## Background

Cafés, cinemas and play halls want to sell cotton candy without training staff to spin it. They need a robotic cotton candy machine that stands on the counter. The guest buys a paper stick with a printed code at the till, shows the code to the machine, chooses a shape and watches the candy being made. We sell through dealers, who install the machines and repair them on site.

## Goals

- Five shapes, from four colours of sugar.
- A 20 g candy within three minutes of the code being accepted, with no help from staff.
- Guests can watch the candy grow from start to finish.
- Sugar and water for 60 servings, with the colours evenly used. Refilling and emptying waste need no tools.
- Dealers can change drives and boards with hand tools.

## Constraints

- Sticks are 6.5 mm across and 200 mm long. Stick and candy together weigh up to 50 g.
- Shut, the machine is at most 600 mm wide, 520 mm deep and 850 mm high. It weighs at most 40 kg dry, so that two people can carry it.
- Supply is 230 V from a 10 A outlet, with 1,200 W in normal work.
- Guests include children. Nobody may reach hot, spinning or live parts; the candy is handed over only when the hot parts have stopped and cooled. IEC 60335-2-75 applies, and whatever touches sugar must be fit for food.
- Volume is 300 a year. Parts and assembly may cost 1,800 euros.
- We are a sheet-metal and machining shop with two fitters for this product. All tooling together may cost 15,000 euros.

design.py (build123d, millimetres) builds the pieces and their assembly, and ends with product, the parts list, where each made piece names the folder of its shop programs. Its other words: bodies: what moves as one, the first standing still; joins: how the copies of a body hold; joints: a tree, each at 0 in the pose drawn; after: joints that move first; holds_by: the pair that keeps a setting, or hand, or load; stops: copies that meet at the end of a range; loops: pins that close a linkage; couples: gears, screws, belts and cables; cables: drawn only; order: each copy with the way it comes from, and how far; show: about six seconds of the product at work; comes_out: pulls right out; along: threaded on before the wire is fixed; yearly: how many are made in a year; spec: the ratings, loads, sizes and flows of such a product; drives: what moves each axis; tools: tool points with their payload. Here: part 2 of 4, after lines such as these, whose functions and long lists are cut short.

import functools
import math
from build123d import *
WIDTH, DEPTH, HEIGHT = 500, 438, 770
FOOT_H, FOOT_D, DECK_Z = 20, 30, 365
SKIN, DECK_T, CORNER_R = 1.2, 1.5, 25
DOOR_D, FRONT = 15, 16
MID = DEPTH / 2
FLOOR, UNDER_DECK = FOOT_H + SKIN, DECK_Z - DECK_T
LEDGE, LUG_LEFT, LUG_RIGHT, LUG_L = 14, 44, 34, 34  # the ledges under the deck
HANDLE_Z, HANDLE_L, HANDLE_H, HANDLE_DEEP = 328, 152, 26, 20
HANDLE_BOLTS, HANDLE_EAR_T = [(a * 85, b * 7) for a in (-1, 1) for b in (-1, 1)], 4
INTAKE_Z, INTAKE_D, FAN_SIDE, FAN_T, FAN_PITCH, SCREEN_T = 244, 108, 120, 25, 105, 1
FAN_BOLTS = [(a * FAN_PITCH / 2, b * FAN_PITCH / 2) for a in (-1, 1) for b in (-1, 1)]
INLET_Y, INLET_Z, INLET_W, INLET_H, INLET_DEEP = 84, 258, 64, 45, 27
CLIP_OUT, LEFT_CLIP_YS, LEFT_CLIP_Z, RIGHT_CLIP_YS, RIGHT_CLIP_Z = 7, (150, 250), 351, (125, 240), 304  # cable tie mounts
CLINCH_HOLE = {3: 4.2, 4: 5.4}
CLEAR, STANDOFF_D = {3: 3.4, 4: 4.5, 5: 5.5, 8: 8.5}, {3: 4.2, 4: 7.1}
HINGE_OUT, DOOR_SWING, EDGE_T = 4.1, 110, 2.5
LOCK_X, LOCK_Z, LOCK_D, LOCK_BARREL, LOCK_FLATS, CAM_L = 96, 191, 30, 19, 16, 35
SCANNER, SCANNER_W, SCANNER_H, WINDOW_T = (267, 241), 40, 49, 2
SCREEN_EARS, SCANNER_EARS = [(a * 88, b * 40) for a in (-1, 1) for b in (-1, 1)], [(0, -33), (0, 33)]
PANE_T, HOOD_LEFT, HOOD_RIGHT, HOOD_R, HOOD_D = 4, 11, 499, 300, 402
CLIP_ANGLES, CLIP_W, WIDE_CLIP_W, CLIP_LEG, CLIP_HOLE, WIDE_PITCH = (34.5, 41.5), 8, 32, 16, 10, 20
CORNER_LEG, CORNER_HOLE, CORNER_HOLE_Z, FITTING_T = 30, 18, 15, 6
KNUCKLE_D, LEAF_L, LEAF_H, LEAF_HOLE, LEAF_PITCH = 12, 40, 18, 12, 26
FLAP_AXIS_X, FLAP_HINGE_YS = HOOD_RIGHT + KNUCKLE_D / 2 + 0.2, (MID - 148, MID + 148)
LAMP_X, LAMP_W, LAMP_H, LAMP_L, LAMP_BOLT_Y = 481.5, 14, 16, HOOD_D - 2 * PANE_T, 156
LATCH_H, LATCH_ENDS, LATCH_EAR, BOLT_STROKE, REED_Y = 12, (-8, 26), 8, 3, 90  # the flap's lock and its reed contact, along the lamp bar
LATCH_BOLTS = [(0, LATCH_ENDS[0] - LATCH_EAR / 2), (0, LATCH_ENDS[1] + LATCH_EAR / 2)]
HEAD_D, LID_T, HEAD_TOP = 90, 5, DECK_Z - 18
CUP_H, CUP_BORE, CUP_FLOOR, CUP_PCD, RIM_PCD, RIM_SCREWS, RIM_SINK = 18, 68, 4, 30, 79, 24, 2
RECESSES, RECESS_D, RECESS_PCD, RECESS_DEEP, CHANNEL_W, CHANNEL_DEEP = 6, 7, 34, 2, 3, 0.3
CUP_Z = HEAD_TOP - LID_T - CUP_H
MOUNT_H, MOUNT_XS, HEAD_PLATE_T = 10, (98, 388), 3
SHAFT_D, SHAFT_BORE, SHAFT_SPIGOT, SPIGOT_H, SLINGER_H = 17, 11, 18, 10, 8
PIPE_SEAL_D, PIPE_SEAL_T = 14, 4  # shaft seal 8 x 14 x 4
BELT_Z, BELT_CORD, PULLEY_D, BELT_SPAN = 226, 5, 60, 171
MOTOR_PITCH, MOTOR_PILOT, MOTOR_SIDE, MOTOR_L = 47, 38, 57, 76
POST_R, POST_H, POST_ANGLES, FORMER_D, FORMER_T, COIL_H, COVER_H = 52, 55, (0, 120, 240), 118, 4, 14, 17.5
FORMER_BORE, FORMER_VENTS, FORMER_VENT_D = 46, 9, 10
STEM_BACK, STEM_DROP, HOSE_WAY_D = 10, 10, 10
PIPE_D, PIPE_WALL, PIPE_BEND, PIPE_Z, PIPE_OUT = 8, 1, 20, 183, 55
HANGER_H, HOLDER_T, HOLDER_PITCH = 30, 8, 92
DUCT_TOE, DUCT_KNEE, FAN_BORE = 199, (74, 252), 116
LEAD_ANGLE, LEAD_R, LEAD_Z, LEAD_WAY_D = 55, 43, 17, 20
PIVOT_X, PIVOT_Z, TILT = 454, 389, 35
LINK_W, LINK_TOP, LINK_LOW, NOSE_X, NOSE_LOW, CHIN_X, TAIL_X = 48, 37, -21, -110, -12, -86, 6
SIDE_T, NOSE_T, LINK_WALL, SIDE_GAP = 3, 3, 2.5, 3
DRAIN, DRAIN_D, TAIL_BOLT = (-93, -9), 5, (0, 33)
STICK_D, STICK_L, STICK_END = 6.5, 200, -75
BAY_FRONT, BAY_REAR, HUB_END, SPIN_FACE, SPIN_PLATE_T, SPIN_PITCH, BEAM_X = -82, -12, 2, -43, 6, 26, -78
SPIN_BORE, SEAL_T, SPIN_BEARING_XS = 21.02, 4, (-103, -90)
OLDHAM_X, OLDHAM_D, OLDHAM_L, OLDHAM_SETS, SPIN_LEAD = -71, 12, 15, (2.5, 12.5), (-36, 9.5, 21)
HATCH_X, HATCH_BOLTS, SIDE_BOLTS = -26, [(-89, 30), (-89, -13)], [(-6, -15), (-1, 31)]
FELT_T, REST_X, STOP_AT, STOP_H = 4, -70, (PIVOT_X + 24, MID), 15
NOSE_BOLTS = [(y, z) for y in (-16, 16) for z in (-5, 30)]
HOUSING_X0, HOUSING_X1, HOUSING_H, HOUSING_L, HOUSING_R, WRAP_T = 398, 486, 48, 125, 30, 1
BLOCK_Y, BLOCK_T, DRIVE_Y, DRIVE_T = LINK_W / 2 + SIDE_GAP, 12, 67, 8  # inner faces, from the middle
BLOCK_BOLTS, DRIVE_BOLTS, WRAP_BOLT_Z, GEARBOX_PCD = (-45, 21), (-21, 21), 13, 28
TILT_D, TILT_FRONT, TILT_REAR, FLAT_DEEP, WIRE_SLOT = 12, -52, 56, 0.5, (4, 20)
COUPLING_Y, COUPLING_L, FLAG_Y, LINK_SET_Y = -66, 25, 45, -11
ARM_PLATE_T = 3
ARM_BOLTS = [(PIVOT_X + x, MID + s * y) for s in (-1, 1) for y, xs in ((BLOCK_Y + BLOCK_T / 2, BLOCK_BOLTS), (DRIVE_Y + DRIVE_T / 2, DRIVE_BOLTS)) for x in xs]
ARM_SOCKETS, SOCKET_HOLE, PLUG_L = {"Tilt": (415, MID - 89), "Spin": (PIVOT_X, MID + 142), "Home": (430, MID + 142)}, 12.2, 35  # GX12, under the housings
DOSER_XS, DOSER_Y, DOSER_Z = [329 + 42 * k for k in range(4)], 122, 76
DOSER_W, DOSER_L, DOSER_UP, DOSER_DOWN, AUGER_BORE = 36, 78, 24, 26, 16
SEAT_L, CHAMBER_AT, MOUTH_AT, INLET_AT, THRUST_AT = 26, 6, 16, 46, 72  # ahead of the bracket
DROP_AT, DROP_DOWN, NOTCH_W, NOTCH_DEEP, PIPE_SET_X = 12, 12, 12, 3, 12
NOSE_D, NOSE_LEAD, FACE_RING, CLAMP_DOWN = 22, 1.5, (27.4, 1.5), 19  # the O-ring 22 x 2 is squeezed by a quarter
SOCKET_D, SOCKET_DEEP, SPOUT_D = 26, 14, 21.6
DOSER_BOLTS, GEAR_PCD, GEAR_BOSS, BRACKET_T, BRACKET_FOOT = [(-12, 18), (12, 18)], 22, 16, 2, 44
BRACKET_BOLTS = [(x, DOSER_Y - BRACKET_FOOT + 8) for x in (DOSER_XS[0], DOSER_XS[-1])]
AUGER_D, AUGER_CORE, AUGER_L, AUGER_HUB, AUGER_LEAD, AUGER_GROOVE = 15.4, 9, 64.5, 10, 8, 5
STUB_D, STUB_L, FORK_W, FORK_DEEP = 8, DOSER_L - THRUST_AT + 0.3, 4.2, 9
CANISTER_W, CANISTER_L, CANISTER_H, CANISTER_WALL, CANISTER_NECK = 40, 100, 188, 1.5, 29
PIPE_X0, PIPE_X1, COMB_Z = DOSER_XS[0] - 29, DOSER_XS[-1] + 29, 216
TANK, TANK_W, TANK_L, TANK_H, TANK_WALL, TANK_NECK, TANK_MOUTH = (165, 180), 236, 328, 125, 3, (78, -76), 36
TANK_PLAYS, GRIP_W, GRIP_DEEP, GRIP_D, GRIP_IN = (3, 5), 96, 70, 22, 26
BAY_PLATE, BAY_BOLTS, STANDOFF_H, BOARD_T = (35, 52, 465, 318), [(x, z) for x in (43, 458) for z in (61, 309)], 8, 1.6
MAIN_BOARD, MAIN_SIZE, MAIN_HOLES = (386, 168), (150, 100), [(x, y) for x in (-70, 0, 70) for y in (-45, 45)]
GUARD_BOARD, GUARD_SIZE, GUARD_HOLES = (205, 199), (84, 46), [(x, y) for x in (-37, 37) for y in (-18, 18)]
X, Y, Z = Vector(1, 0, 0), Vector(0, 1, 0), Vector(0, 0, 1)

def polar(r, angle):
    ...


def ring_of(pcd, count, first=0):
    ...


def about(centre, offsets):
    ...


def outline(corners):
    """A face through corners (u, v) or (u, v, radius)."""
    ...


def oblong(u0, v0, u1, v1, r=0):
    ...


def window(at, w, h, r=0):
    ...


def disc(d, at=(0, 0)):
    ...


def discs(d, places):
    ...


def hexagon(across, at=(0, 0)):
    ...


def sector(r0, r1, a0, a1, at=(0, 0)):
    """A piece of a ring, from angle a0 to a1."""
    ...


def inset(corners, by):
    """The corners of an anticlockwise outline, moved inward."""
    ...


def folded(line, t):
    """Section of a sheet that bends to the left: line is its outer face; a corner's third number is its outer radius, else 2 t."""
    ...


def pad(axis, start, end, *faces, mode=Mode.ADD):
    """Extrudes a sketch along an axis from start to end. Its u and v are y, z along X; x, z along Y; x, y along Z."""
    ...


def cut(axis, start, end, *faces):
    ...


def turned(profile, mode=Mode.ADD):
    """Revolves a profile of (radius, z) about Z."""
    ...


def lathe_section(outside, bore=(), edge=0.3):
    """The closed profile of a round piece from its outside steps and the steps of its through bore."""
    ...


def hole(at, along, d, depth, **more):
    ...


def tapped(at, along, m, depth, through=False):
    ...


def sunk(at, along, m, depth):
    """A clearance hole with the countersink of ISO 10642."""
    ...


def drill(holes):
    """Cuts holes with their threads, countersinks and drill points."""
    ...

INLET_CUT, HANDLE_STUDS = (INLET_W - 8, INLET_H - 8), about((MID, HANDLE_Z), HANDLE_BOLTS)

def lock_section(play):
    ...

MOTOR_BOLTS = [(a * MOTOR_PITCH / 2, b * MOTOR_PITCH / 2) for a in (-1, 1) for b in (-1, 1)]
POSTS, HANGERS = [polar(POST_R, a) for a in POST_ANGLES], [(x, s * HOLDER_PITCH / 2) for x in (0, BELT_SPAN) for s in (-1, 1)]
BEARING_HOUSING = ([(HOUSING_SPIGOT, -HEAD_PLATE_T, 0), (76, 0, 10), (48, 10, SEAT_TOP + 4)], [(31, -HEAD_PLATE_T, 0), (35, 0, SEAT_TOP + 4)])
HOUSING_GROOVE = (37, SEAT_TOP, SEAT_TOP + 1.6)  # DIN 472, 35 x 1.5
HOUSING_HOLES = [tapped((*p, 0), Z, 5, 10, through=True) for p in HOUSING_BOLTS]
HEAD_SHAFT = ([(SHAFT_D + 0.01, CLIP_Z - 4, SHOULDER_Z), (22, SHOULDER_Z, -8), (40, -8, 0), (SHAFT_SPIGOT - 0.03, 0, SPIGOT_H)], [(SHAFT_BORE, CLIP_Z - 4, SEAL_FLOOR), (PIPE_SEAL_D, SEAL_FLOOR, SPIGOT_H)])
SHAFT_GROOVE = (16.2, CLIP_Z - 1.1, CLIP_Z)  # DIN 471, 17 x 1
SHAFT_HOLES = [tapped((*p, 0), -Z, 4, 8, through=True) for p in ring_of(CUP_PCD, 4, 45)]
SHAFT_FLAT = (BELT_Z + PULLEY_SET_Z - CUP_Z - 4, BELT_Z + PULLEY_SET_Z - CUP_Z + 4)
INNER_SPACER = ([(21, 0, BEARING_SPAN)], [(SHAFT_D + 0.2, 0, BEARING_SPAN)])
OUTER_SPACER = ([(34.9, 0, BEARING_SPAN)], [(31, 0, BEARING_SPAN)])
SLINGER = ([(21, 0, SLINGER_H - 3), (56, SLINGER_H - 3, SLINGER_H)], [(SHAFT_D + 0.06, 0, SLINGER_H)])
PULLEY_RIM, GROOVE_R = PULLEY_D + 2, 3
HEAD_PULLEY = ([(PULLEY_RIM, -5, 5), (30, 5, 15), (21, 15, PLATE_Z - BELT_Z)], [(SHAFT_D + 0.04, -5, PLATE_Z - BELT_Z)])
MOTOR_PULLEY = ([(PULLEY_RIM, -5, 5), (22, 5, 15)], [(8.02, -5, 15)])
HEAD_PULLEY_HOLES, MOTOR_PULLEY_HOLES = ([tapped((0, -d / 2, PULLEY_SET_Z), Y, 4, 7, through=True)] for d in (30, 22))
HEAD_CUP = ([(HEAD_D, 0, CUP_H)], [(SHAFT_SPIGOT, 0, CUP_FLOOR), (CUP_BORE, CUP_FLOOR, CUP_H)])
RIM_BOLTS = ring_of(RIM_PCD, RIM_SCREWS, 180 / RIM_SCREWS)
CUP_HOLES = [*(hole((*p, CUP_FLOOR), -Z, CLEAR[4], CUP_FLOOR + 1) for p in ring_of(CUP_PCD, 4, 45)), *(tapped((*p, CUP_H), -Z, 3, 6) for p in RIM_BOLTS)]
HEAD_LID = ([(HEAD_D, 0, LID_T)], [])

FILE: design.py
LID_HOLES = [
    hole((0, 0, LID_T), -Z, CLEAR[4], LID_T + 1),
    *(hole((*p, LID_T), -Z, 3, LID_T + 1) for p in ring_of(RECESS_PCD, RECESSES)),
    *(h for p in RIM_BOLTS for h in (hole((*p, LID_T), -Z, CLEAR[3], LID_T + 1), hole((*p, LID_T), -Z, 6.5, RIM_SINK, flat=True)))]
CHANNEL_FROM = CUP_BORE / 2 - 2
BAFFLE_D, BAFFLE_ZS = 44, (3, 4.5)
DEFLECTOR = [(0, 0), (7.7, 0), (8, 0.3), (8, BAFFLE_ZS[0]), *((BAFFLE_D / 2, z) for z in BAFFLE_ZS), (0, BAFFLE_ZS[1])]
DEFLECTOR_HOLES = [tapped((0, 0, 0), Z, 4, BAFFLE_ZS[1], through=True)]
COIL_COVER = ([(FORMER_D, 0, COVER_H), (48, COVER_H, COVER_H + 1)], [(HEAD_D + 5, 0, COIL_H + 1), (43, COIL_H + 1, COVER_H + 1)])
COVER_HOLES = [hole((*p, COVER_H), -Z, CLEAR[4], COVER_H + 1) for p in POSTS]


def round_piece(steps, holes=(), groove=None, inside=False):
    """A turned piece with its holes, and a circlip groove (diameter, z from, z to)."""
    with BuildPart() as piece:
        turned(lathe_section(*steps))
        if groove:
            d, z0, z1 = groove
            turned([(d / 2, z0), (d / 2, z1), (d / 2 + (-3 if inside else 3), z1), (d / 2 + (-3 if inside else 3), z0)], Mode.SUBTRACT)
        if holes:
            drill(holes)
    return piece.part


def make_bearing_housing():
    """The two 6003 slide into an H7 bore, between shoulder and circlip."""
    return round_piece(BEARING_HOUSING, HOUSING_HOLES, HOUSING_GROOVE, inside=True)


def make_head_shaft():
    """Its spigot stands 6 above the cup's floor as a weir for the melt, and holds the centre pipe's seal."""
    with BuildPart() as shaft:
        add(round_piece(HEAD_SHAFT, SHAFT_HOLES, SHAFT_GROOVE))
        cut("Z", *SHAFT_FLAT, oblong(-8, -SHAFT_D, 8, FLAT_DEEP - SHAFT_D / 2))
    return shaft.part


def make_inner_spacer():
    return round_piece(INNER_SPACER)


def make_outer_spacer():
    return round_piece(OUTER_SPACER)


def make_slinger():
    return round_piece(SLINGER)


def pulley(steps, holes):
    with BuildPart() as wheel:
        add(round_piece(steps, holes))
        Torus((PULLEY_D - BELT_CORD) / 2 + GROOVE_R, GROOVE_R, mode=Mode.SUBTRACT)
        turned([((PULLEY_D - BELT_CORD) / 2 + GROOVE_R, -GROOVE_R), (PULLEY_D, -GROOVE_R), (PULLEY_D, GROOVE_R), ((PULLEY_D - BELT_CORD) / 2 + GROOVE_R, GROOVE_R)], Mode.SUBTRACT)
    return wheel.part


def make_head_pulley():
    return pulley(HEAD_PULLEY, HEAD_PULLEY_HOLES)


def make_motor_pulley():
    return pulley(MOTOR_PULLEY, MOTOR_PULLEY_HOLES)


def make_head_cup():
    return round_piece(HEAD_CUP, CUP_HOLES)


def make_head_lid():
    """The molten sugar leaves through the shallow channels between the screws, and the carrying air through the recesses.
    Hot, the lid grows 0.09 more than the cup, and slides under its screws' heads."""
    channel = outline([(CHANNEL_FROM - CHANNEL_W / 2, -CHANNEL_W / 2, CHANNEL_W / 2), (HEAD_D, -CHANNEL_W / 2), (HEAD_D, CHANNEL_W / 2), (CHANNEL_FROM - CHANNEL_W / 2, CHANNEL_W / 2, CHANNEL_W / 2)])
    with BuildPart() as lid:
        add(round_piece(HEAD_LID, LID_HOLES))
        cut("Z", LID_T - RECESS_DEEP, LID_T, *discs(RECESS_D, ring_of(RECESS_PCD, RECESSES)))
        cut("Z", 0, CHANNEL_DEEP, *(Rot(0, 0, 360 * k / RIM_SCREWS) * channel for k in range(RIM_SCREWS)))
    return lid.part


def make_deflector():
    """Spreads the rising grains over the cup, and keeps them from the lid's vents"""
    with BuildPart() as baffle:
        turned(DEFLECTOR)
        drill(DEFLECTOR_HOLES)
    return baffle.part


def make_coil_former():
    """Air from the drum rises through its holes, which reach past the coil's rim, cools the coil and blows out under the cup"""
    with BuildPart() as former:
        pad("Z", 0, FORMER_T, disc(FORMER_D))
        cut("Z", -1, FORMER_T + 1, disc(FORMER_BORE), *discs(CLEAR[4], POSTS), *discs(FORMER_VENT_D, ring_of(2 * LEAD_R, FORMER_VENTS, LEAD_ANGLE)))
    return former.part


def make_coil_cover():
    """Shuts the mains coil and its leads off from water, syrup and fingers; the collar under the cup keeps water from its bore"""
    return round_piece(COIL_COVER, COVER_HOLES)


PIPE_RISE = CUP_Z + SPIGOT_H + 1 - PIPE_Z


def make_centre_pipe():
    """Stands still inside the hollow shaft"""
    with BuildPart() as pipe:
        with BuildLine(Plane.XZ) as way:
            FilletPolyline((0, PIPE_RISE), (0, 0), (PIPE_OUT, 0), radius=PIPE_BEND)
        with BuildSketch(Plane.XY.offset(PIPE_RISE)):
            Circle(PIPE_D / 2)
            Circle(PIPE_D / 2 - PIPE_WALL, mode=Mode.SUBTRACT)
        sweep(path=way.wire())
    return pipe.part


HOLDER_W, HOLDER_L = 20, HOLDER_PITCH + 14
HOLDER_HOLES = [hole((0, 0, HOLDER_T), -Z, PIPE_D + 0.1, HOLDER_T + 1), *(hole((*p, HOLDER_T), -Z, 5, HOLDER_T + 1) for p in HANGERS[:2]), tapped((-HOLDER_W / 2, 0, HOLDER_T / 2), X, 4, 6, through=True)]


def make_pipe_holder():
    """Floats on its screws until the pipe has centred itself in its seal, and is tightened last"""
    with BuildPart() as holder:
        pad("Z", 0, HOLDER_T, window((0, 0), HOLDER_W, HOLDER_L))
        drill(HOLDER_HOLES)
    return holder.part


# ---------------------------------------------------------------- arm; all about the tilt axis
DECK_V = DECK_Z - PIVOT_Z
HOUSING = [(HOUSING_X0 - PIVOT_X, DECK_V), (HOUSING_X1 - PIVOT_X, DECK_V), (HOUSING_X1 - PIVOT_X, DECK_V + HOUSING_H, 3), (HOUSING_X0 - PIVOT_X, DECK_V + HOUSING_H, HOUSING_R)]
INSIDE_HOUSING = [(u, DECK_V if k < 2 else v, r) for k, (u, v, r) in enumerate(inset(HOUSING, WRAP_T + 0.1))]
INNER_X = INSIDE_HOUSING[1][0]
WRAP_BOLT_YS = (BLOCK_Y + BLOCK_T / 2, DRIVE_Y + DRIVE_T / 2)


def housing_wrap(side):
    with BuildPart() as wrap:
        pad("Y", side * BLOCK_Y, side * (BLOCK_Y + HOUSING_L), folded([HOUSING[1], HOUSING[2], HOUSING[3], HOUSING[0]], WRAP_T))
        cut("X", 0, HOUSING_X1, *discs(CLEAR[3], [(side * y, WRAP_BOLT_Z) for y in WRAP_BOLT_YS]))
    return wrap.part


def make_front_housing():
    return housing_wrap(-1)


def make_rear_housing():
    return housing_wrap(1)


def make_housing_cap():
    with BuildPart() as cap:
        pad("Y", -WRAP_T / 2, WRAP_T / 2, outline(INSIDE_HOUSING))
    return cap.part


def foot_holes(xs, y):
    return [*(tapped((x, y, DECK_V), Z, 4, 9) for x in xs), tapped((INNER_X, y, WRAP_BOLT_Z), -X, 3, 6.5)]


def block_holes(side):
    return foot_holes(BLOCK_BOLTS, side * BLOCK_T / 2)


BLOCK_SEAT, BLOCK_SEAT_DEEP, BLOCK_WAY = 27.98, 8, 24  # 6001, N7


def bearing_block(side):
    """Closes a housing's inner end and holds a 6001"""
    with BuildPart() as block:
        pad("Y", 0, side * BLOCK_T, outline(INSIDE_HOUSING))
        drill([hole((0, 0, 0), Y * side, BLOCK_SEAT, BLOCK_SEAT_DEEP, countersink=BLOCK_SEAT + 0.6, flat=True)])
        cut("Y", 0, side * BLOCK_T, disc(BLOCK_WAY))
        drill(block_holes(side))
    return block.part


def make_front_block():
    return bearing_block(-1)


def make_rear_block():
    return bearing_block(1)


GEARBOX_BOLTS, PILOT = ring_of(GEARBOX_PCD, 4, 45), 22.1  # both steppers have a 22 mm boss
DRIVE_PLATE = [(-INNER_X, DECK_V), (INNER_X, DECK_V), (INNER_X, 22, 3), (-INNER_X, 22, 3)]
DRIVE_HOLES = [*foot_holes(DRIVE_BOLTS, 0), *(hole((u, DRIVE_T / 2, v), -Y, CLEAR[3], DRIVE_T + 1) for u, v in GEARBOX_BOLTS)]


def make_drive_plate():
    """Carries the gearbox in the front housing and the home sensor in the rear one"""
    with BuildPart() as plate:
        pad("Y", -DRIVE_T / 2, DRIVE_T / 2, outline(DRIVE_PLATE))
        cut("Y", -DRIVE_T, DRIVE_T, disc(PILOT))
        drill(DRIVE_HOLES)
    return plate.part


def make_arm_plate():
    """Stiffens the deck under the arm"""
    with BuildPart() as plate:
        pad("Z", UNDER_DECK - ARM_PLATE_T, UNDER_DECK, oblong(HOUSING_X0 + 4, MID - 80, WIDTH - LEDGE - 1, MID + 80, 5))
        cut("Z", UNDER_DECK - 4, DECK_Z, *discs(CLEAR[4], [*ARM_BOLTS, STOP_AT]))
    return plate.part


LINK_STOP = [(0, 0), (5.7, 0), (6, 0.3), (6, 5), (3, STOP_H), (0, STOP_H)]
STOP_HOLES = [tapped((0, 0, 0), Z, 4, 9)]


def make_link_stop():
    """The tail of the upright link lands on it, 4 short of the flap; the empty stick is put in there"""
    with BuildPart() as stop:
        turned(LINK_STOP)
        drill(STOP_HOLES)
    return stop.part


BODY_X, SIDE_Y = NOSE_X + NOSE_T, LINK_W / 2 - SIDE_T
CHIN_Z = NOSE_LOW + (LINK_LOW - NOSE_LOW) * NOSE_T / (CHIN_X - NOSE_X)
LINK_SIDE = [(BODY_X, CHIN_Z), (CHIN_X, LINK_LOW, 6), (12, LINK_LOW, 12), (12, 5, 30), (TAIL_X, LINK_TOP, 6), (BODY_X, LINK_TOP)]
MOTOR_BAY = [(BAY_FRONT, LINK_LOW + LINK_WALL, 5.5), (BAY_REAR, LINK_LOW + LINK_WALL, 5.5), (BAY_REAR, LINK_TOP - 3, 5.5), (BAY_FRONT, LINK_TOP - 3, 5.5)]
WIRE_BAY = [(BAY_REAR - 12, -9, 5.5), (8, -9, 5.5), (8, 6, 5.5), (5, 26, 5.5), (BAY_REAR - 12, 26, 5.5)]
SPIN_FEET = [(SPIN_FACE - SPIN_PLATE_T / 2, y) for y in (-6, 6)]
SPIN_SEAT_DEEP, SPIN_WAY = SPIN_BEARING_XS[1] + 5 - BODY_X, 18
LINK_HOLES = [
    hole((0, HUB_END, 0), -Y, TILT_D - 0.2, LINK_W / 2 + HUB_END + 1.2, ream=TILT_D),
    *(tapped((x, SIDE_Y, z), -Y, 3, 6) for x, z in HATCH_BOLTS + SIDE_BOLTS),
    *(tapped((BODY_X, y, z), X, 3, 6) for y, z in NOSE_BOLTS),
    *(sunk((x, y, LINK_LOW), Z, 3, LINK_WALL + 1) for x, y in SPIN_FEET),
    tapped((12, LINK_SET_Y, 0), -X, 4, 6, through=True),
    tapped((TAIL_BOLT[0], -LINK_W / 2, TAIL_BOLT[1]), Y, 3, 7),  # the link hangs by it for coating; a screw then shuts it
    hole((DRAIN[0], -LINK_W / 2, DRAIN[1]), Y, DRAIN_D, LINK_W / 2 - 3)]


def make_link():
    with BuildPart() as link:
        pad("Y", -LINK_W / 2, SIDE_Y, outline(LINK_SIDE))
        cut("Y", LINK_WALL - LINK_W / 2, SIDE_Y, outline(MOTOR_BAY))
        cut("Y", HUB_END, SIDE_Y, outline(WIRE_BAY))
        drill([hole((BODY_X, 0, 0), X, SPIN_BORE, SPIN_SEAT_DEEP, countersink=SPIN_BORE + 0.6, flat=True)])  # H7 seat of the seal and two 6801
        cut("X", BODY_X, BAY_FRONT + 1, disc(SPIN_WAY))
        drill(LINK_HOLES)
    return link.part


FORK_BOLTS, HATCH_TAIL = [(BEAM_X, s * 8) for s in (-1, 1)], (SPIN_FEET[0][0], 0)
SIDE_HOLES, HATCH_HOLES = ([sunk((x, LINK_W / 2, z), -Y, 3, SIDE_T + 1) for x, z in bolts] for bolts in (SIDE_BOLTS, [*HATCH_BOLTS, HATCH_TAIL, *FORK_BOLTS]))


def make_link_side():
    with BuildPart() as side:
        pad("Y", SIDE_Y, LINK_W / 2, outline([(HATCH_X + 0.3, LINK_LOW), *LINK_SIDE[2:5], (HATCH_X + 0.3, LINK_TOP)]))
        cut("Y", 0, LINK_W, disc(TILT_D + 0.4))
        drill(SIDE_HOLES)
    return side.part


def make_link_hatch():
    """With the link upright it clears the housing, and comes off with the stick sensor"""
    with BuildPart() as hatch:
        pad("Y", SIDE_Y, LINK_W / 2, outline([*LINK_SIDE[:2], (HATCH_X, LINK_LOW), (HATCH_X, LINK_TOP), LINK_SIDE[-1]]))
        drill(HATCH_HOLES)
    return hatch.part


NOSE_HOLES = [sunk((NOSE_X, y, z), X, 3, NOSE_T + 1) for y, z in NOSE_BOLTS]


def make_nose_plate():
    with BuildPart() as plate:
        pad("X", NOSE_X, BODY_X, oblong(-LINK_W / 2, CHIN_Z, LINK_W / 2, LINK_TOP, 1))
        cut("X", NOSE_X - 1, 0, disc(13))
        drill(NOSE_HOLES)
    return plate.part


SPIN_BOLTS = [(a * SPIN_PITCH / 2, b * SPIN_PITCH / 2) for a in (-1, 1) for b in (-1, 1)]  # NEMA 14
SPIN_PLATE = [(-19, LINK_LOW + LINK_WALL), (SIDE_Y, LINK_LOW + LINK_WALL), (SIDE_Y, 18, 2), (-19, 18, 2)]
SPIN_PLATE_HOLES = [*(hole((SPIN_FACE, y, z), -X, CLEAR[3], SPIN_PLATE_T + 1) for y, z in SPIN_BOLTS), *(tapped((x, y, LINK_LOW + LINK_WALL), Z, 3, 10, through=True) for x, y in SPIN_FEET), tapped((HATCH_TAIL[0], SIDE_Y, HATCH_TAIL[1]), -Y, 3, 6)]


def make_spin_plate():
    """Centres the motor by its boss; the Oldham coupling takes up 0.5 of offset to the spindle"""
    with BuildPart() as plate:
        pad("X", SPIN_FACE - SPIN_PLATE_T, SPIN_FACE, outline(SPIN_PLATE))
        cut("X", SPIN_FACE - 10, 0, disc(PILOT))
        drill(SPIN_PLATE_HOLES)
    return plate.part


# The spindle's z runs from its mouth toward the motor
MOUTH_X, SPINDLE_L, MOUTH_D = NOSE_X - 1, 45, 10
CORD, GRIP_BORE, GLAND_D, GLAND_W, GLAND_ZS = 1.5, 6, 9.8, 1.3, (6, 19)  # the grooves pinch the O-rings sideways by 13% and let them swell: they grip by their stretch alone, with about 8 N
COLLAR, SPINDLE_NECK = (SPIN_BEARING_XS[0] + 5 - MOUTH_X, SPIN_BEARING_XS[1] - MOUTH_X), OLDHAM_X - 1 - MOUTH_X
SPINDLE = ([(12.01, 0, COLLAR[0]), (14.4, *COLLAR), (12.01, COLLAR[1], SPINDLE_NECK), (4.98, SPINDLE_NECK, SPINDLE_L)], [])
SPINDLE_HOLES = [hole((0, 0, 0), Z, STICK_D + 0.3, STICK_END - MOUTH_X, countersink=MOUTH_D, flat=True), hole((6, 0, BEAM_X - MOUTH_X), -X, 3, 13)]


def make_spindle():
    with BuildPart() as spindle:
        add(round_piece(SPINDLE, SPINDLE_HOLES))
        for z in GLAND_ZS:
            cut("Z", z, z + GLAND_W, disc(GLAND_D))
    return spindle.part


# The tilt shaft's z is the product's y
TILT_SHAFT = ([(TILT_D - 0.02, TILT_FRONT, TILT_REAR)], [])
TILT_HOLES = [hole((0, 0, TILT_REAR), -Z, 8, TILT_REAR - WIRE_SLOT[0], countersink=9)]
COUPLING_SETS, FLAG_HUB, FLAG_T = (6, 20), 8, 1.5
TILT_FLATS, FLAT_L, WIRE_SLOT_W = (COUPLING_Y + COUPLING_SETS[1], LINK_SET_Y, FLAG_Y + FLAG_HUB / 2), 6, 6
COUPLING = ([(20, 0, COUPLING_L)], [(8.02, 0, 13), (TILT_D, 13, COUPLING_L)])
COUPLING_HOLES = [tapped((10, 0, z), -X, 4, deep, through=True) for z, deep in zip(COUPLING_SETS, (6, 4))]
TILT_SPACER = ([(16, 0, SIDE_GAP)], [(TILT_D + 0.1, 0, SIDE_GAP)])
HOME_DISC = ([(20, 0, FLAG_HUB), (40, FLAG_HUB, FLAG_HUB + FLAG_T)], [(TILT_D, 0, FLAG_HUB + FLAG_T)])
HOME_HOLES = [tapped((10, 0, FLAG_HUB / 2), -X, 4, 4, through=True), *(hole((*polar(17, a), FLAG_HUB + FLAG_T), -Z, 2, FLAG_T + 1) for a in (180, 90))]


def make_tilt_shaft():
    """Hollow at the rear: the spindle's leads enter by the slot."""
    with BuildPart() as shaft:
        add(round_piece(TILT_SHAFT, TILT_HOLES))
        cut("Y", -TILT_D, TILT_D, *(oblong(TILT_D / 2 - FLAT_DEEP, z - FLAT_L / 2, TILT_D, z + FLAT_L / 2) for z in TILT_FLATS))
        cut("Y", -TILT_D, -1, oblong(-WIRE_SLOT_W / 2, WIRE_SLOT[0], WIRE_SLOT_W / 2, WIRE_SLOT[1], WIRE_SLOT_W / 2))
    return shaft.part


def make_coupling():
    return round_piece(COUPLING, COUPLING_HOLES)


def make_tilt_spacer():
    return round_piece(TILT_SPACER)


def make_home_disc():
    """The light passes one hole when the link lies level, and the other when it stands upright: the count is checked in every cycle."""
    return round_piece(HOME_DISC, HOME_HOLES)


def make_felt_washer():
    """Covers the bearing: stretched 3% over its spacer, and squeezed by a quarter between link and block"""
    with BuildPart() as washer:
        pad("Z", 0, FELT_T, disc(32))
        cut("Z", 0, FELT_T, disc(15.5))
    return washer.part


# ---------------------------------------------------------------- sugar feed and water
# Canister, doser body and auger form an airtight cartridge that pulls off its seat for filling and washing: the auger holds the sugar back.
# The canister stands at the pipe's pressure, so no air flows against the sugar.
RELIEF_D, RELIEF_DEEP, CHAMBER_D = 30, 2.5, NOSE_D + 0.2
DOSER_SECTION = (-DOSER_W / 2, -DOSER_DOWN, DOSER_W / 2, DOSER_UP)
SEAT_HOLES = [
    hole((0, -SEAT_L, 0), Y, 5.8, SEAT_L + 1, ream=6.05),  # centres the seat on the motor's shaft
    hole((0, -SEAT_L, -CLAMP_DOWN), Y, 6, 10),
    *(tapped((x, 0, z), -Y, 4, 12) for x, z in DOSER_BOLTS),
    hole((-DOSER_W / 2, -DROP_AT, -DROP_DOWN), X, PIPE_D + 0.05, DOSER_W + 1),
    tapped((PIPE_SET_X, -DROP_AT, -DOSER_DOWN), Z, 4, DOSER_DOWN - DROP_DOWN - PIPE_D / 2, through=True)]
DOSER_HOLES = [
    hole((0, -MOUTH_AT, 0), -Y, STUB_D - 0.2, DOSER_L - MOUTH_AT + 2, ream=STUB_D),
    hole((0, -MOUTH_AT, 0), -Y, AUGER_BORE - 0.25, THRUST_AT - MOUTH_AT, ream=AUGER_BORE, flat=True),
    hole((0, -SEAT_L, -CLAMP_DOWN), -Y, CLEAR[5], DOSER_L - SEAT_L + 1),
    hole((0, -INLET_AT, DOSER_UP), -Z, 15, DOSER_UP - 2)]


def make_doser_seat():
    """Stays on the bracket. The sugar drops from the auger's open end through its chamber into the air pipe."""
    with BuildPart() as block:
        pad("Y", -SEAT_L, 0, oblong(*DOSER_SECTION))
        cut("Y", -RELIEF_DEEP, 0, disc(RELIEF_D))
        cut("Y", -SEAT_L, -CHAMBER_AT, disc(CHAMBER_D))
        cut("Y", -SEAT_L, FACE_RING[1] - SEAT_L, disc(FACE_RING[0]))
        drill(SEAT_HOLES)
    return block.part

def make_doser_body():
    """Sugar falls in from the canister, and is screwed back to the open nose."""
    with BuildPart() as body:
        pad("Y", -DOSER_L, -SEAT_L, oblong(*DOSER_SECTION))
        pad("Y", -SEAT_L, -MOUTH_AT, disc(NOSE_D))
        chamfer(body.edges().sort_by(Axis.Y)[-1], NOSE_LEAD)
        cut("Z", DOSER_UP - SOCKET_DEEP, DOSER_UP, disc(SOCKET_D, (0, -INLET_AT)))
        drill(DOSER_HOLES)
    return body.part


# The auger's z runs from its thrust face toward the motor
AUGER_NECK, FLIGHT_END = (AUGER_CORE, AUGER_HUB, AUGER_HUB + 1.5 * AUGER_LEAD), THRUST_AT - MOUTH_AT - 1
AUGER = ([(STUB_D - 0.05, -STUB_L, 0), (12, 0, 1), (AUGER_BORE - 0.08, 1, AUGER_HUB), (AUGER_D, AUGER_HUB, FLIGHT_END), (AUGER_CORE, FLIGHT_END, AUGER_L)], [])
BLUNT_W, BLUNT_R = 6, AUGER_CORE / 2 + 0.1
BLUNT_ENDS = ((-1, AUGER_NECK[2] - 1.5), (1, FLIGHT_END + 1.5))  # side and z of the cuts that take the feather edges off the flight
GEAR_BOLTS = ring_of(GEAR_PCD, 4, 45)
AUGER_HOLES = [tapped((0, 0, -STUB_L), Z, 4, 9.5)]


def make_auger():
    """Moves 0.5 g a turn. It runs on hub and stub, its flight stays 0.3 off the bore, and its fork slips over the motor's two flats."""
    start = AUGER_NECK[2] - AUGER_GROOVE - 1
    with BuildLine() as turn:
        Helix(AUGER_LEAD, AUGER_LEAD, AUGER_CORE / 2, center=(0, 0, start))
    flute = Solid.sweep(Plane.XZ * oblong(AUGER_CORE / 2 + 0.02, start, AUGER_D / 2 + 1, start + AUGER_GROOVE), turn.wire(), is_frenet=True)
    with BuildPart() as auger:
        turned(lathe_section(*AUGER))
        turned([(AUGER_CORE / 2, AUGER_NECK[1]), (AUGER_D, AUGER_NECK[1]), (AUGER_D, AUGER_NECK[2]), (AUGER_CORE / 2, AUGER_NECK[2])], Mode.SUBTRACT)
        for k in range(math.ceil((FLIGHT_END - start) / AUGER_LEAD)):
            add(Pos(0, 0, k * AUGER_LEAD) * flute, mode=Mode.SUBTRACT)
        cut("X", -AUGER_D, AUGER_D, *(oblong(s * BLUNT_R, z - BLUNT_W / 2, s * AUGER_D, z + BLUNT_W / 2) for s, z in BLUNT_ENDS))
        cut("Y", -AUGER_D, AUGER_D, window((0, AUGER_L), FORK_W, 2 * FORK_DEEP, 2))
        drill(AUGER_HOLES)
    return auger.part


def make_doser_bracket():
    back = DOSER_Y + BRACKET_T
    with BuildPart() as bracket:
        pad("X", DOSER_XS[0] - DOSER_W / 2, DOSER_XS[-1] + DOSER_W / 2, folded([(DOSER_Y - BRACKET_FOOT, FLOOR), (back, FLOOR), (back, DOSER_Z + DOSER_UP)], BRACKET_T))
        for x in DOSER_XS:
            cut("Y", DOSER_Y, back, disc(GEAR_BOSS + 0.1, (x, DOSER_Z)), *discs(CLEAR[3], about((x, DOSER_Z), GEAR_BOLTS)), *discs(CLEAR[4], about((x, DOSER_Z), DOSER_BOLTS)))
        cut("Z", FLOOR, FLOOR + BRACKET_T, *discs(CLEAR[4], BRACKET_BOLTS))
    return bracket.part


def make_dosing_pipe():
    with BuildPart() as pipe:
        pad("X", PIPE_X0, PIPE_X1, disc(PIPE_D))
        cut("X", PIPE_X0, PIPE_X1, disc(PIPE_D - 2 * PIPE_WALL))
        cut("Y", -PIPE_D, PIPE_D, *(window((x, PIPE_D / 2), NOTCH_W, 2 * NOTCH_DEEP) for x in DOSER_XS))
    return pipe.part


CANISTER_TOP = CANISTER_H + 14
CANISTER_HOLES = [hole((0, 0, 0), Z, 16, 4)]


def canister_form(wall, top=CANISTER_TOP):
    """The canister's outside, or with a wall the room in it: 0.57 l."""
    half = CANISTER_L / 2
    side = [(-18, 16, 8), (18, 16, 8), (half, 52, 24), (half, CANISTER_H, 26), (-half, CANISTER_H, 26), (-half, 52, 24)]
    with BuildPart() as form:
        pad("X", wall - CANISTER_W / 2, CANISTER_W / 2 - wall, outline(inset(side, wall)))
        fillet(form.faces().filter_by(Axis.X).edges(), 4 - wall)
        pad("Z", wall, 24, disc(SPOUT_D - 2 * wall))
        pad("Z", CANISTER_H - 12, top, disc(CANISTER_NECK - 2 * wall))
        fillet([e for e in form.edges().filter_by(GeomType.CIRCLE) if e.is_closed and 10 < e.center().Z < top - 1], 1 + wall)
    return form.part


def make_canister():
    with BuildPart() as canister:
        add(canister_form(0))
        add(canister_form(CANISTER_WALL), mode=Mode.SUBTRACT)
        drill(CANISTER_HOLES)
    return canister.part


TANK_TOP = TANK_H + 11
TANK_HOLES = [hole((*TANK_NECK, TANK_TOP), -Z, TANK_MOUTH, TANK_WALL + 2, flat=True)]


def tank_form(wall):
    """The tank's outside, or with a wall the room in it: 8 l. The hollow bar across the recess in front is its grip."""
    a, b, g, back = TANK_W / 2 - wall, TANK_L / 2 - wall, GRIP_W / 2 + wall, GRIP_DEEP - TANK_L / 2 + wall
    half = [(g, back, 12 + wall), (g, -b, 12 - wall), (a, -b, 12 - wall), (a, b, 12 - wall)]
    with BuildPart() as form:
        pad("Z", wall, TANK_H - wall, outline(half + [(-x, y, r) for x, y, r in half[::-1]]))
        fillet(form.faces().filter_by(Axis.Z).edges(), 10 - wall)
        pad("X", -g, g, disc(GRIP_D - 2 * wall, (GRIP_IN - TANK_L / 2, TANK_H / 2)))
        fillet([e for e in form.edges().filter_by(GeomType.CIRCLE) if e.is_closed], 2 + wall)
    with BuildPart() as neck:
        pad("Z", TANK_H - 14, TANK_TOP - wall, disc(TANK_MOUTH + 14 - 2 * wall, TANK_NECK))
        fillet(neck.edges().sort_by(Axis.Z)[-1], 6 - wall)
        add(form.part)
        fillet([e for e in neck.edges().filter_by(GeomType.CIRCLE) if e.is_closed and abs(e.center().Z - TANK_H + wall) < 0.01], 2 + wall)
    return neck.part


def make_water_tank():
    with BuildPart() as tank:
        add(tank_form(0))
        add(tank_form(TANK_WALL), mode=Mode.SUBTRACT)
        drill(TANK_HOLES)
    return tank.part


# ---------------------------------------------------------------- boards
def bare_board(size, holes):
    with BuildPart() as board:
        pad("Z", 0, BOARD_T, window((0, 0), *size))
        cut("Z", 0, BOARD_T, *discs(3.2, holes))
    return board.part


def make_main_board():
    return bare_board(MAIN_SIZE, MAIN_HOLES)


def make_guard_board():
    """Opens the relays' chain when the cup passes 230 C, or the coil the set temperature, 153 C at most."""
    return bare_board(GUARD_SIZE, GUARD_HOLES)


# ---------------------------------------------------------------- standard parts
def sleeve(d, bore, z0, z1):
    with BuildPart() as part:
        pad("Z", z0, z1, disc(d))
        if bore:
            cut("Z", z0, z1, disc(bore))
    return part.part


def shank(m, length):
    return [(m / 2, 0.1 * m - length), (0.4 * m, -length), (0, -length)]


@functools.cache
def standard(name):
    """A screw, nut, stud or pillar by its name in the shop's list."""
    kind, size = name.rsplit(" M", 1)
    m, length = (*(float(v) for v in size.split("x")), 0)[:2]
    flats = {3: 5.5, 4: 7, 5: 8, 8: 13}.get(m)
    with BuildPart() as part:
        if kind == "ISO4762":
            r = {3: 2.75, 4: 3.5, 5: 4.25}[m]
            turned([(0, m), (r - 0.3, m), (r, m - 0.3), (r, 0), (m / 2, 0), *shank(m, length)])
            cut("Z", m / 2, m, hexagon({3: 2.5, 4: 3, 5: 4}[m]))
        elif kind == "ISO7380":
            turned([(0, 0.55 * m), (0.55 * m, 0.55 * m, 0.7 * m), (0.95 * m, 0.1 * m), (0.95 * m, 0), (m / 2, 0), *shank(m, length)])
            cut("Z", 0.2 * m, m, hexagon({3: 2, 4: 2.5, 5: 3}[m]))
        elif kind == "ISO10642":
            turned([(0, 0), (1.12 * m, 0), (m / 2, -0.62 * m), *shank(m, length)])
            cut("Z", -0.4 * m, 0, hexagon(2))
        elif kind == "ISO4017":
            turned([(0, 0), (m / 2, 0), *shank(m, length)])
            pad("Z", 0, 0.7 * m, hexagon(flats))
        elif kind == "ISO4026":
            turned([(0, 0), (m / 2, 0), *shank(m, length)])
            cut("Z", -0.4 * m, 0, hexagon(m / 2))
        elif kind == "STUD":
            turned([(0, 0), (m / 2, 0), *((r, -z) for r, z in shank(m, length))])
        elif kind == "ISO7089":
            add(sleeve(2 * m + 1, m + 0.3, 0, 0.2 * m))
        elif kind == "INSERT":
            add(sleeve(m + 1, m, -length, 0))
        elif "thumb screw" in kind:
            collar, top = 1.5 * m * ("collar" in kind), 0.8 * m
            turned([(0, collar + top), (2 * m, collar + top, 0.5), (2 * m, collar), *[(m, collar), (m, 0)] * bool(collar), (m / 2, 0), *shank(m, length)])
        elif kind == "weld stud":
            flange = m + 1.5
            turned([(0, 0), (flange / 2, 0), (flange / 2, 0.8), (m / 2, 0.8), (m / 2, length), (0, length)])
        else:
            if kind == "CLINCH":
                pad("Z", -0.9, 0, disc(CLINCH_HOLE[m]))
                pad("Z", 0, {3: 1.5, 4: 2}[m], disc({3: 6.3, 4: 7.9}[m]))
            elif kind == "STANDOFF":
                pad("Z", 0, length, disc(STANDOFF_D[m]))
            elif kind == "ISO10511":
                pad("Z", 0, 0.8 * m, hexagon(flats))
                pad("Z", 0, m + 1, disc(flats - 0.6))
            else:
                pad("Z", 0, {"ISO4032": {5: 4.7, 8: 6.8}.get(m, 0.8 * m), "ISO4035": m / 2, "hexagon standoff": length}[kind], hexagon(flats))
            cut("Z", -1, 100, disc(m))
    return part.part


BEARINGS = {"6001": (12, 28, 8), "6003": (17, 35, 10), "6801": (12, 21, 5)}


@functools.cache
def inner_ring(size):
    bore, d, w = BEARINGS[size]
    return sleeve(bore + 0.32 * (d - bore), bore, 0, w)


@functools.cache
def outer_ring(size):
    """With the balls and seals."""
    bore, d, w = BEARINGS[size]
    r0, r1 = (bore + 0.32 * (d - bore)) / 2 + 0.05, d / 2 - 0.16 * (d - bore)
    with BuildPart() as ring:
        turned([(r0, 0.3), (r1, 0.3), (r1, 0), (d / 2, 0), (d / 2, w), (r1, w), (r1, w - 0.3), (r0, w - 0.3)])
    return ring.part


def circlip(d0, d1, t):
    with BuildPart() as clip:
        pad("Z", 0, t, sector(d0 / 2, d1 / 2, 15, 345))
    return clip.part


def grommet(way, bore, sheet):
    with BuildPart() as ring:
        turned([(bore / 2, -2), (way / 2 - 0.3, -2), (way / 2 + 0.9, 0), (way / 2, 0), (way / 2, sheet), (way / 2 + 1.4, sheet), (way / 2 + 0.5, sheet + 2), (bore / 2, sheet + 2)])
    return ring.part


def block(w, l, h):
    with BuildPart() as part:
        pad("Z", 0, h, window((0, 0), w, l, min(w, l) / 8))
    return part.part


def make_foot():
    with BuildPart() as foot:
        turned([(0, -FOOT_H), (FOOT_D / 2 - 1, -FOOT_H, 4), (FOOT_D / 2, 0), (4, 0), (4, 20), (0, 20)])
    return foot.part


def make_rubber_mount():
    with BuildPart() as mount:
        turned([(0, -10), (2, -10), (2, 0), (5, 0), (5, MOUNT_H), (2, MOUNT_H), (2, MOUNT_H + 10), (0, MOUNT_H + 10)])
    return mount.part


def make_tie_mount():
    """With its tie drawn round two cables."""
    with BuildPart() as mount:
        pad("Z", 0, 2, window((0, 0), 19, 19, 2))
        pad("Y", -2, 2, disc(11.6, (0, CLIP_OUT)))
        cut("Y", -2, 2, disc(9.6, (0, CLIP_OUT)))
    return mount.part


LUG_WIRE = 2.4


def make_earth_lug():
    with BuildPart() as lug:
        pad("Z", 0, 0.8, disc(8), oblong(0, -2, 8, 2))
        pad("X", 7, 14, disc(4.5, (0, LUG_WIRE)))
        cut("Z", 0, 2, disc(4.3))
    return lug.part


# ---------------------------------------------------------------- bought units of cabinet, door and hood
def snap_box(flange, way, proud, deep):
    """A flanged box that snaps into a side wall: four barbs catch behind the sheet."""
    w, h = way[0] - 0.3, way[1] - 0.3
    with BuildPart() as box:
        pad("X", -proud, 0, window((0, 0), *flange, 1.5))
        pad("X", 0, deep, window((0, 0), w, h, 1))
        for y in (-w / 4, w / 4):
            pad("Y", y - 5, y + 5, *(outline([(SKIN + 0.05, s * (h / 2 - 0.2)), (SKIN + 0.05, s * (h / 2 + 0.8)), (SKIN + 5, s * (h / 2 - 0.2))]) for s in (-1, 1)))
    return box.part


def make_handle():
    """Fitted from behind: its rim fills the wall's opening and bears on the sheet's edge, and its ears go over four studs."""
    w, h = HANDLE_L - 0.3, HANDLE_H - 0.3
    with BuildPart() as handle:
        pad("X", 0, HANDLE_DEEP, window((0, 0), w, h, 2))
        pad("X", SKIN, SKIN + HANDLE_EAR_T, window((0, 0), w + 30, h, 3))
        cut("X", 0, HANDLE_DEEP - 2, window((0, 0), w - 6, h - 6, 3))
        cut("X", 0, HANDLE_DEEP, *discs(CLEAR[4], HANDLE_BOLTS))
    return handle.part


def make_mains_inlet():
    """IEC 60320 C14 with rocker switch, fuse drawer and filter."""
    with BuildPart() as inlet:
        add(snap_box((INLET_W, INLET_H), INLET_CUT, 2.5, INLET_DEEP))
        cut("X", -3, 14, outline([(-25, -12.2), (-8.7, -12.2), (-8.7, 12.2), (-25, 12.2), (-25, 7), (-26.5, 0), (-25, -7)]))
        pad("X", 1, 14, *(window(at, 4, 2) for at in ((-15, -7), (-15, 7), (-19, 0))))
        cut("X", -3, -1.5, window((0, 0), 9, 26, 1))
        pad("Y", 10, 25, outline([(-2.5, -13), (-9, -12), (-4, 0), (-4, 12), (-2.5, 13)]))
    return inlet.part


def make_fan_frame():
    with BuildPart() as frame:
        pad("Z", 0, FAN_T, window((0, 0), FAN_SIDE, FAN_SIDE, 5))
        cut("Z", 4, FAN_T - 4, window((0, 0), 130, 130) - disc(119.6))
        pad("Z", 0, FAN_T, *discs(8, FAN_BOLTS))
        cut("Z", 0, FAN_T, disc(FAN_BORE), *discs(4.3, FAN_BOLTS))
        pad("Z", FAN_T - 3, FAN_T, disc(44), *(Rot(0, 0, a) * window((0, 0), 118, 4) for a in (45, 135)))
        pad("Z", 6, FAN_T, disc(8))
    return frame.part


def make_fan_rotor():
    blade = Pos(0, 0, 11) * Rot(35, 0, 0) * Solid.extrude(Pos(0, 0, -0.6) * outline([(19, -8), (54, -13, 3), (54, 13, 3), (19, 8)]), (0, 0, 1.2))
    with BuildPart() as rotor:
        pad("Z", 2, FAN_T - 4, disc(44))
        add([Rot(0, 0, 360 * k / 7) * blade for k in range(7)])
        cut("Z", 5.9, FAN_T, disc(8.1))
    return rotor.part


def make_arm_socket():
    """GX12: the flange lies on the deck, and the plug comes from below."""
    with BuildPart() as socket:
        turned([(0, -10), (3.5, -10), (3.5, -6.5), (6, -6.5), (6, -2), (7.5, -2), (7.5, 0), (6, 0), (6, 9.5), (4.8, 9.5), (4.8, 1), (0, 1)])
    return socket.part


def make_socket_nut():
    with BuildPart() as nut:
        pad("Z", DECK_T, DECK_T + 2, hexagon(14))
        cut("Z", 0, 5, disc(12))
    return nut.part


def make_arm_plug():
    with BuildPart() as plug:
        turned([(0, 1), (4.65, 1), (4.65, 9.5), (6, 9.5), (6, 4.5), (7.5, 4.5), (7.5, 14), (6.5, 14), (6.5, 27), (4.5, 29), (4.5, PLUG_L), (0, PLUG_L)])
    return plug.part


def make_shaft_bush():
    with BuildPart() as bush:
        turned([(3.3, -14), (3.7, -14), (3.98, -13), (3.98, 0), (5.5, 0), (5.5, 1.5), (3.3, 1.5, 1)])
    return bush.part


WING_W, WING_T = 14, 2  # the hinges' welding flags


def make_frame_knuckle():
    with BuildPart() as half:
        turned([(0, -20), (4, -20, 3), (4, 0), (2.5, 0), (2.5, 13), (1.8, 14), (0, 14)])
        pad("Z", -17, 0, oblong(-HINGE_OUT, SKIN, WING_T - HINGE_OUT, WING_W))
    return half.part


def make_door_knuckle():
    with BuildPart() as half:
        turned([(0, 0), (4, 0), (4, 20, 3), (0, 20)])
        pad("Z", 0, 17, oblong(-HINGE_OUT, -WING_W, WING_T - HINGE_OUT, DOOR_D - FRONT))
        cut("Z", 0, 15, disc(5.15))
    return half.part


CAM_Y, CAM_T = FRONT + SKIN + 0.3, 2


def make_lock_barrel():
    with BuildPart() as barrel:
        pad("Z", 0, CAM_Y - 0.1, lock_section(0))
        turned([(0, 0), (LOCK_D / 2, 0), (LOCK_D / 2, -3.5, 2), (10.1, -3.5), (10.1, -1), (0, -1)])
        cut("Z", -2, CAM_Y, disc(12.1))
    return barrel.part


def make_lock_plug():
    with BuildPart() as plug:
        turned([(0, -4), (10, -4, 1), (10, -1), (6, -1), (6, CAM_Y), (0, CAM_Y)])
        pad("Z", CAM_Y, CAM_Y + CAM_T - 0.2, window((0, 0), 7, 7))
        cut("Z", -4, 4, disc(5))
        cut("Z", CAM_Y - 7, CAM_Y + CAM_T, disc(4))
    return plug.part


def make_lock_cam():
    with BuildPart() as cam:
        pad("Z", CAM_Y, CAM_Y + CAM_T, oblong(-CAM_L, -8, 8, 8, 6))
        cut("Z", CAM_Y, CAM_Y + CAM_T, window((0, 0), 7.05, 7.05))
    return cam.part


def make_lock_nut():
    with BuildPart() as nut:
        pad("Z", SKIN, SKIN + 3, hexagon(22))
        cut("Z", 0, 5, disc(LOCK_BARREL))
    return nut.part


def ears(places, w, h):
    """Lugs that go over M3 weld studs."""
    pad("Y", 0, 3, *(window(at, w, h, 1) for at in places))
    cut("Y", 0, 3, *discs(CLEAR[3], places))
    cut("Y", 0, 1, *discs(4.8, places))


def make_touch_screen():
    with BuildPart() as screen:
        pad("Y", 0, 7, window((0, 0), 165, 100, 1))
        pad("Y", 7, 14, window((0, 0), 130, 76, 2))
        ears(SCREEN_EARS, 12, 9)
    return screen.part


def make_scanner():
    with BuildPart() as scanner:
        pad("Y", WINDOW_T, 26, window((0, 0), SCANNER_W + 4, SCANNER_H + 4, 2))
        pad("Y", WINDOW_T, 3, window((0, 0), 12, SCANNER_H + 8))
        ears(SCANNER_EARS, 12, 10)
    return scanner.part


def make_speaker():
    with BuildPart() as speaker:
        pad("Y", 0, 3, window((0, 0), 42, 26, 8))
        pad("Y", 3, 9, disc(18))
        cut("Y", 0, 1.5, window((0, 0), 36, 21, 6))
    return speaker.part


def make_corner_bracket():
    with BuildPart() as bracket:
        leaf = outline([(0, 0), (CORNER_LEG, 0), (CORNER_LEG, CORNER_LEG, 10), (0, CORNER_LEG)])
        for axis in "XYZ":
            pad(axis, 0, PANE_T if axis == "Z" else FITTING_T, leaf)
        cut("Z", 0, PANE_T, disc(CLEAR[4], (CORNER_HOLE, CORNER_HOLE)))
        for axis in "XY":
            cut(axis, 0, FITTING_T, disc(3, (CORNER_HOLE, CORNER_HOLE_Z)))
    return bracket.part


def clip(width, xs):
    """A clear angle between the roof and a pane."""
    with BuildPart() as angle:
        pad("Z", -FITTING_T, 0, outline([(-width / 2, 0), (width / 2, 0), (width / 2, CLIP_LEG, 3.5), (-width / 2, CLIP_LEG, 3.5)]))
        pad("Y", 0, FITTING_T, outline([(-width / 2, 0), (width / 2, 0), (width / 2, -CLIP_LEG, 3.5), (-width / 2, -CLIP_LEG, 3.5)]))
        cut("Z", -FITTING_T, 0, *discs(3, [(x, CLIP_HOLE) for x in xs]))
        cut("Y", 0, FITTING_T, *discs(3, [(x, -CLIP_HOLE) for x in xs]))
    return angle.part


LEAF_X, LEAF_FLOOR = HOOD_RIGHT - FLAP_AXIS_X, 4


def hinge_leaf(way, knuckles):
    bolts = [(s * LEAF_PITCH / 2, way * LEAF_HOLE) for s in (-1, 1)]
    with BuildPart() as leaf:
        pad("X", LEAF_X, LEAF_X + FITTING_T, oblong(-LEAF_L / 2, way * (KNUCKLE_D / 2 + 0.3), LEAF_L / 2, way * LEAF_H, 2))
        for y0, y1 in knuckles:
            pad("Y", y0, y1, disc(KNUCKLE_D), oblong(LEAF_X, way * 0.6, LEAF_X + FITTING_T, way * 8))
        if way < 0:
            pad("Y", -LEAF_L / 2, LEAF_L / 2, disc(3))
            cut("X", LEAF_X + LEAF_FLOOR, LEAF_X + FITTING_T, *discs(6.2, bolts))
        else:
            cut("Y", -LEAF_L / 2, LEAF_L / 2, disc(3.04))
        cut("X", LEAF_X, 0, *discs(CLEAR[3] if way < 0 else 3, bolts))
    return leaf.part


BOLT_BOX = (2.3, 2, 4.8, 16)  # the bolt stands 1.75 behind the strike's head


def make_flap_lock():
    """A spring shoots its bolt, the solenoid draws it, and a contact shuts only while the bolt is home behind the strike."""
    (y0, y1), (u0, v0, u1, v1) = LATCH_ENDS, BOLT_BOX
    with BuildPart() as case:
        pad("Z", -LATCH_H / 2, LATCH_H / 2, oblong(-LAMP_W / 2, y0, LAMP_W / 2, y1, 1))
        pad("Z", LATCH_H / 2 - 3, LATCH_H / 2, oblong(-LAMP_W / 2, y0 - LATCH_EAR, LAMP_W / 2, y1 + LATCH_EAR, 2))
        cut("X", -5, LAMP_W / 2, disc(10))
        cut("Z", -3.05, 3.05, oblong(u0 - 0.05, v0, u1 + 0.05, v1 + BOLT_STROKE))
        cut("Z", 0, LATCH_H, *discs(CLEAR[3], LATCH_BOLTS))
    return case.part


def make_lock_bolt():
    with BuildPart() as bolt:
        pad("Z", -3, 3, oblong(*BOLT_BOX))
    return bolt.part


def make_strike():
    """Screws through the flap into the knob; its cone pushes the bolt aside."""
    with BuildPart() as pin:
        turned([(0, 17), (1, 17), (3.75, 12.2), (3.75, 11.5), (1.75, 11.5), (1.75, 0), (2, 0), *shank(4, 14)])
        pad("Z", 0, 3, hexagon(10))
    return pin.part


# ---------------------------------------------------------------- bought drives and sensors
def d_shaft(d, length, flat_from, across=None):
    """A motor's shaft; its flat faces +x, or it has two flats so far across."""
    with BuildPart() as shaft:
        turned([(0, -10), (d / 2, -10), *((r, -z) for r, z in shank(d, length))])
        cut("Z", flat_from, length, *([oblong(s * across / 2, -d, s * d, d) for s in (-1, 1)] if across else [oblong(d / 2 - FLAT_DEEP, -d, d, d)]))
    return shaft.part


def motor(stages, pilot, shaft, bolts, m):
    """A motor's case: stages (outline, length) behind its face, a centring boss and tapped holes."""
    with BuildPart() as case:
        z = 0
        for face, length in stages:
            pad("Z", z - length, z, face)
            z -= length
        pad("Z", 0, 2, disc(pilot))
        cut("Z", -10, 2, disc(shaft + 0.06))
        cut("Z", -2 * m, 0, *discs(m, bolts))
    return case.part


def square(side, corner):
    a, b = side / 2, side / 2 - corner
    return outline([(a, -b), (a, b), (b, a), (-b, a), (-a, b), (-a, -b), (-b, -a), (b, -a)])


def stepper(side, length):
    return [(square(side, 3), 7), (square(side - 0.4, 5), length - 15), (square(side, 3), 8)]


GEARBOX_L, TILT_MOTOR_L, SPIN_MOTOR_L, DOSER_MOTOR_L = 35, 34, 28, 71


def make_tilt_motor():
    return motor([(disc(36), GEARBOX_L), *stepper(42.3, TILT_MOTOR_L)], 22, 8, GEARBOX_BOLTS, 3)


def make_spin_motor():
    x, y, z = SPIN_LEAD
    with BuildPart() as case:
        add(motor(stepper(35, SPIN_MOTOR_L), 22, 5, SPIN_BOLTS, 3))
        pad("Y", -z, -17, window((y, SPIN_FACE - x), 9, 4.5))  # JST ZH socket
    return case.part


def make_spin_coupling():
    with BuildPart() as coupling:
        turned(lathe_section([(OLDHAM_D, 0, 5.5), (OLDHAM_D - 0.4, 5.5, 9.5), (OLDHAM_D, 9.5, OLDHAM_L)]))
        for z in (0, OLDHAM_L - 5.2):
            cut("Z", z, z + 5.2, disc(5.02))
        cut("Y", 0, OLDHAM_D, *discs(3, [(0, z) for z in OLDHAM_SETS]))
    return coupling.part


def make_head_motor():
    return motor([(square(MOTOR_SIDE, 2), 12), (square(MOTOR_SIDE - 1, 10), MOTOR_L - 30), (square(MOTOR_SIDE, 8), 18)], MOTOR_PILOT, 8, MOTOR_BOLTS, 5)


def make_doser_motor():
    return motor([(disc(28), 33), (disc(27.7), DOSER_MOTOR_L - 33)], GEAR_BOSS, 6, GEAR_BOLTS, 3)


def make_head_belt():
    with BuildPart() as belt:
        with BuildLine() as way:
            add(oblong(-PULLEY_D / 2, -PULLEY_D / 2, BELT_SPAN + PULLEY_D / 2, PULLEY_D / 2, PULLEY_D / 2).outer_wire())
        with BuildSketch(Plane.YZ.offset(0)):
            with Locations((PULLEY_D / 2, 0)):
                Circle(BELT_CORD / 2)
        sweep(path=way.wire())
    return belt.part


def make_coil():
    """The winding lies in a ferrite pot that is open toward the cup, and keeps the field from shaft, slinger and bearings"""
    inner, outer = 27, HEAD_D / 2 + 1
    with BuildPart() as coil:
        turned([(inner, 0), (outer, 0), (outer, COIL_H), (inner, COIL_H)])
        cut("Z", COIL_H - 0.5, COIL_H, disc(2 * (outer - 2.5)) - disc(2 * (inner + 4)))
    return coil.part


def make_pipe_seal():
    r, lip = PIPE_SEAL_D / 2 + 0.03, PIPE_D / 2 - 0.02
    with BuildPart() as seal:
        turned([(r, 0), (r, PIPE_SEAL_T), (r - 0.8, PIPE_SEAL_T), (r - 0.8, 1), (lip + 1, 1), (lip + 0.6, 3.5), (lip, 3.5), (lip, 2), (lip + 0.6, 0)])
    return seal.part


COLLET = PIPE_D - 0.09


def mast_unit(bore):
    """An M8 x 1 body that looks at the head, with its lead or hose downward."""
    with BuildPart() as unit:
        turned([(0, -15), (6, -15), (6, 0), (4, 0), (4, 9), (2.5, 12), (bore / 2, 12), (bore / 2, 9), (0, 9)])
        pad("X", 0, STEM_DROP, disc(7, (0, -STEM_BACK)))
    return unit.part


def make_elbow():
    with BuildPart() as elbow:
        pad("Z", -9, 10, disc(13))
        pad("X", 0, 16, disc(11.8, (0, -3)))
        cut("Z", 0, 10, disc(COLLET))
        cut("Z", -5, 0, disc(PIPE_D - 2))
        cut("X", 0, 16, disc(PIPE_D - 2.2, (0, -3)))
    return elbow.part


def make_union():
    with BuildPart() as union:
        turned([(3, -14), (6.5, -14), (6.5, 10), (COLLET / 2, 10), (COLLET / 2, 0), (3, 0)])
    return union.part


SENSOR_THREAD = 8.5


def make_stick_sensor():
    with BuildPart() as fork:
        pad("X", BEAM_X - 3, BEAM_X + 3, outline([(SIDE_Y, -12), (SIDE_Y, 12), (-3, 12), (-3, 7), (9, 7), (9, -7), (-3, -7), (-3, -12)]))
        pad("X", BEAM_X - 2.2, BEAM_X + 2.2, oblong(11.2, 12, 18.8, 15.5))  # JST ZH socket
        cut("Y", SIDE_Y - SENSOR_THREAD, SIDE_Y, *discs(3, FORK_BOLTS))
    return fork.part


HOME_BOLTS = [p for p in GEARBOX_BOLTS if p[0] < 0]
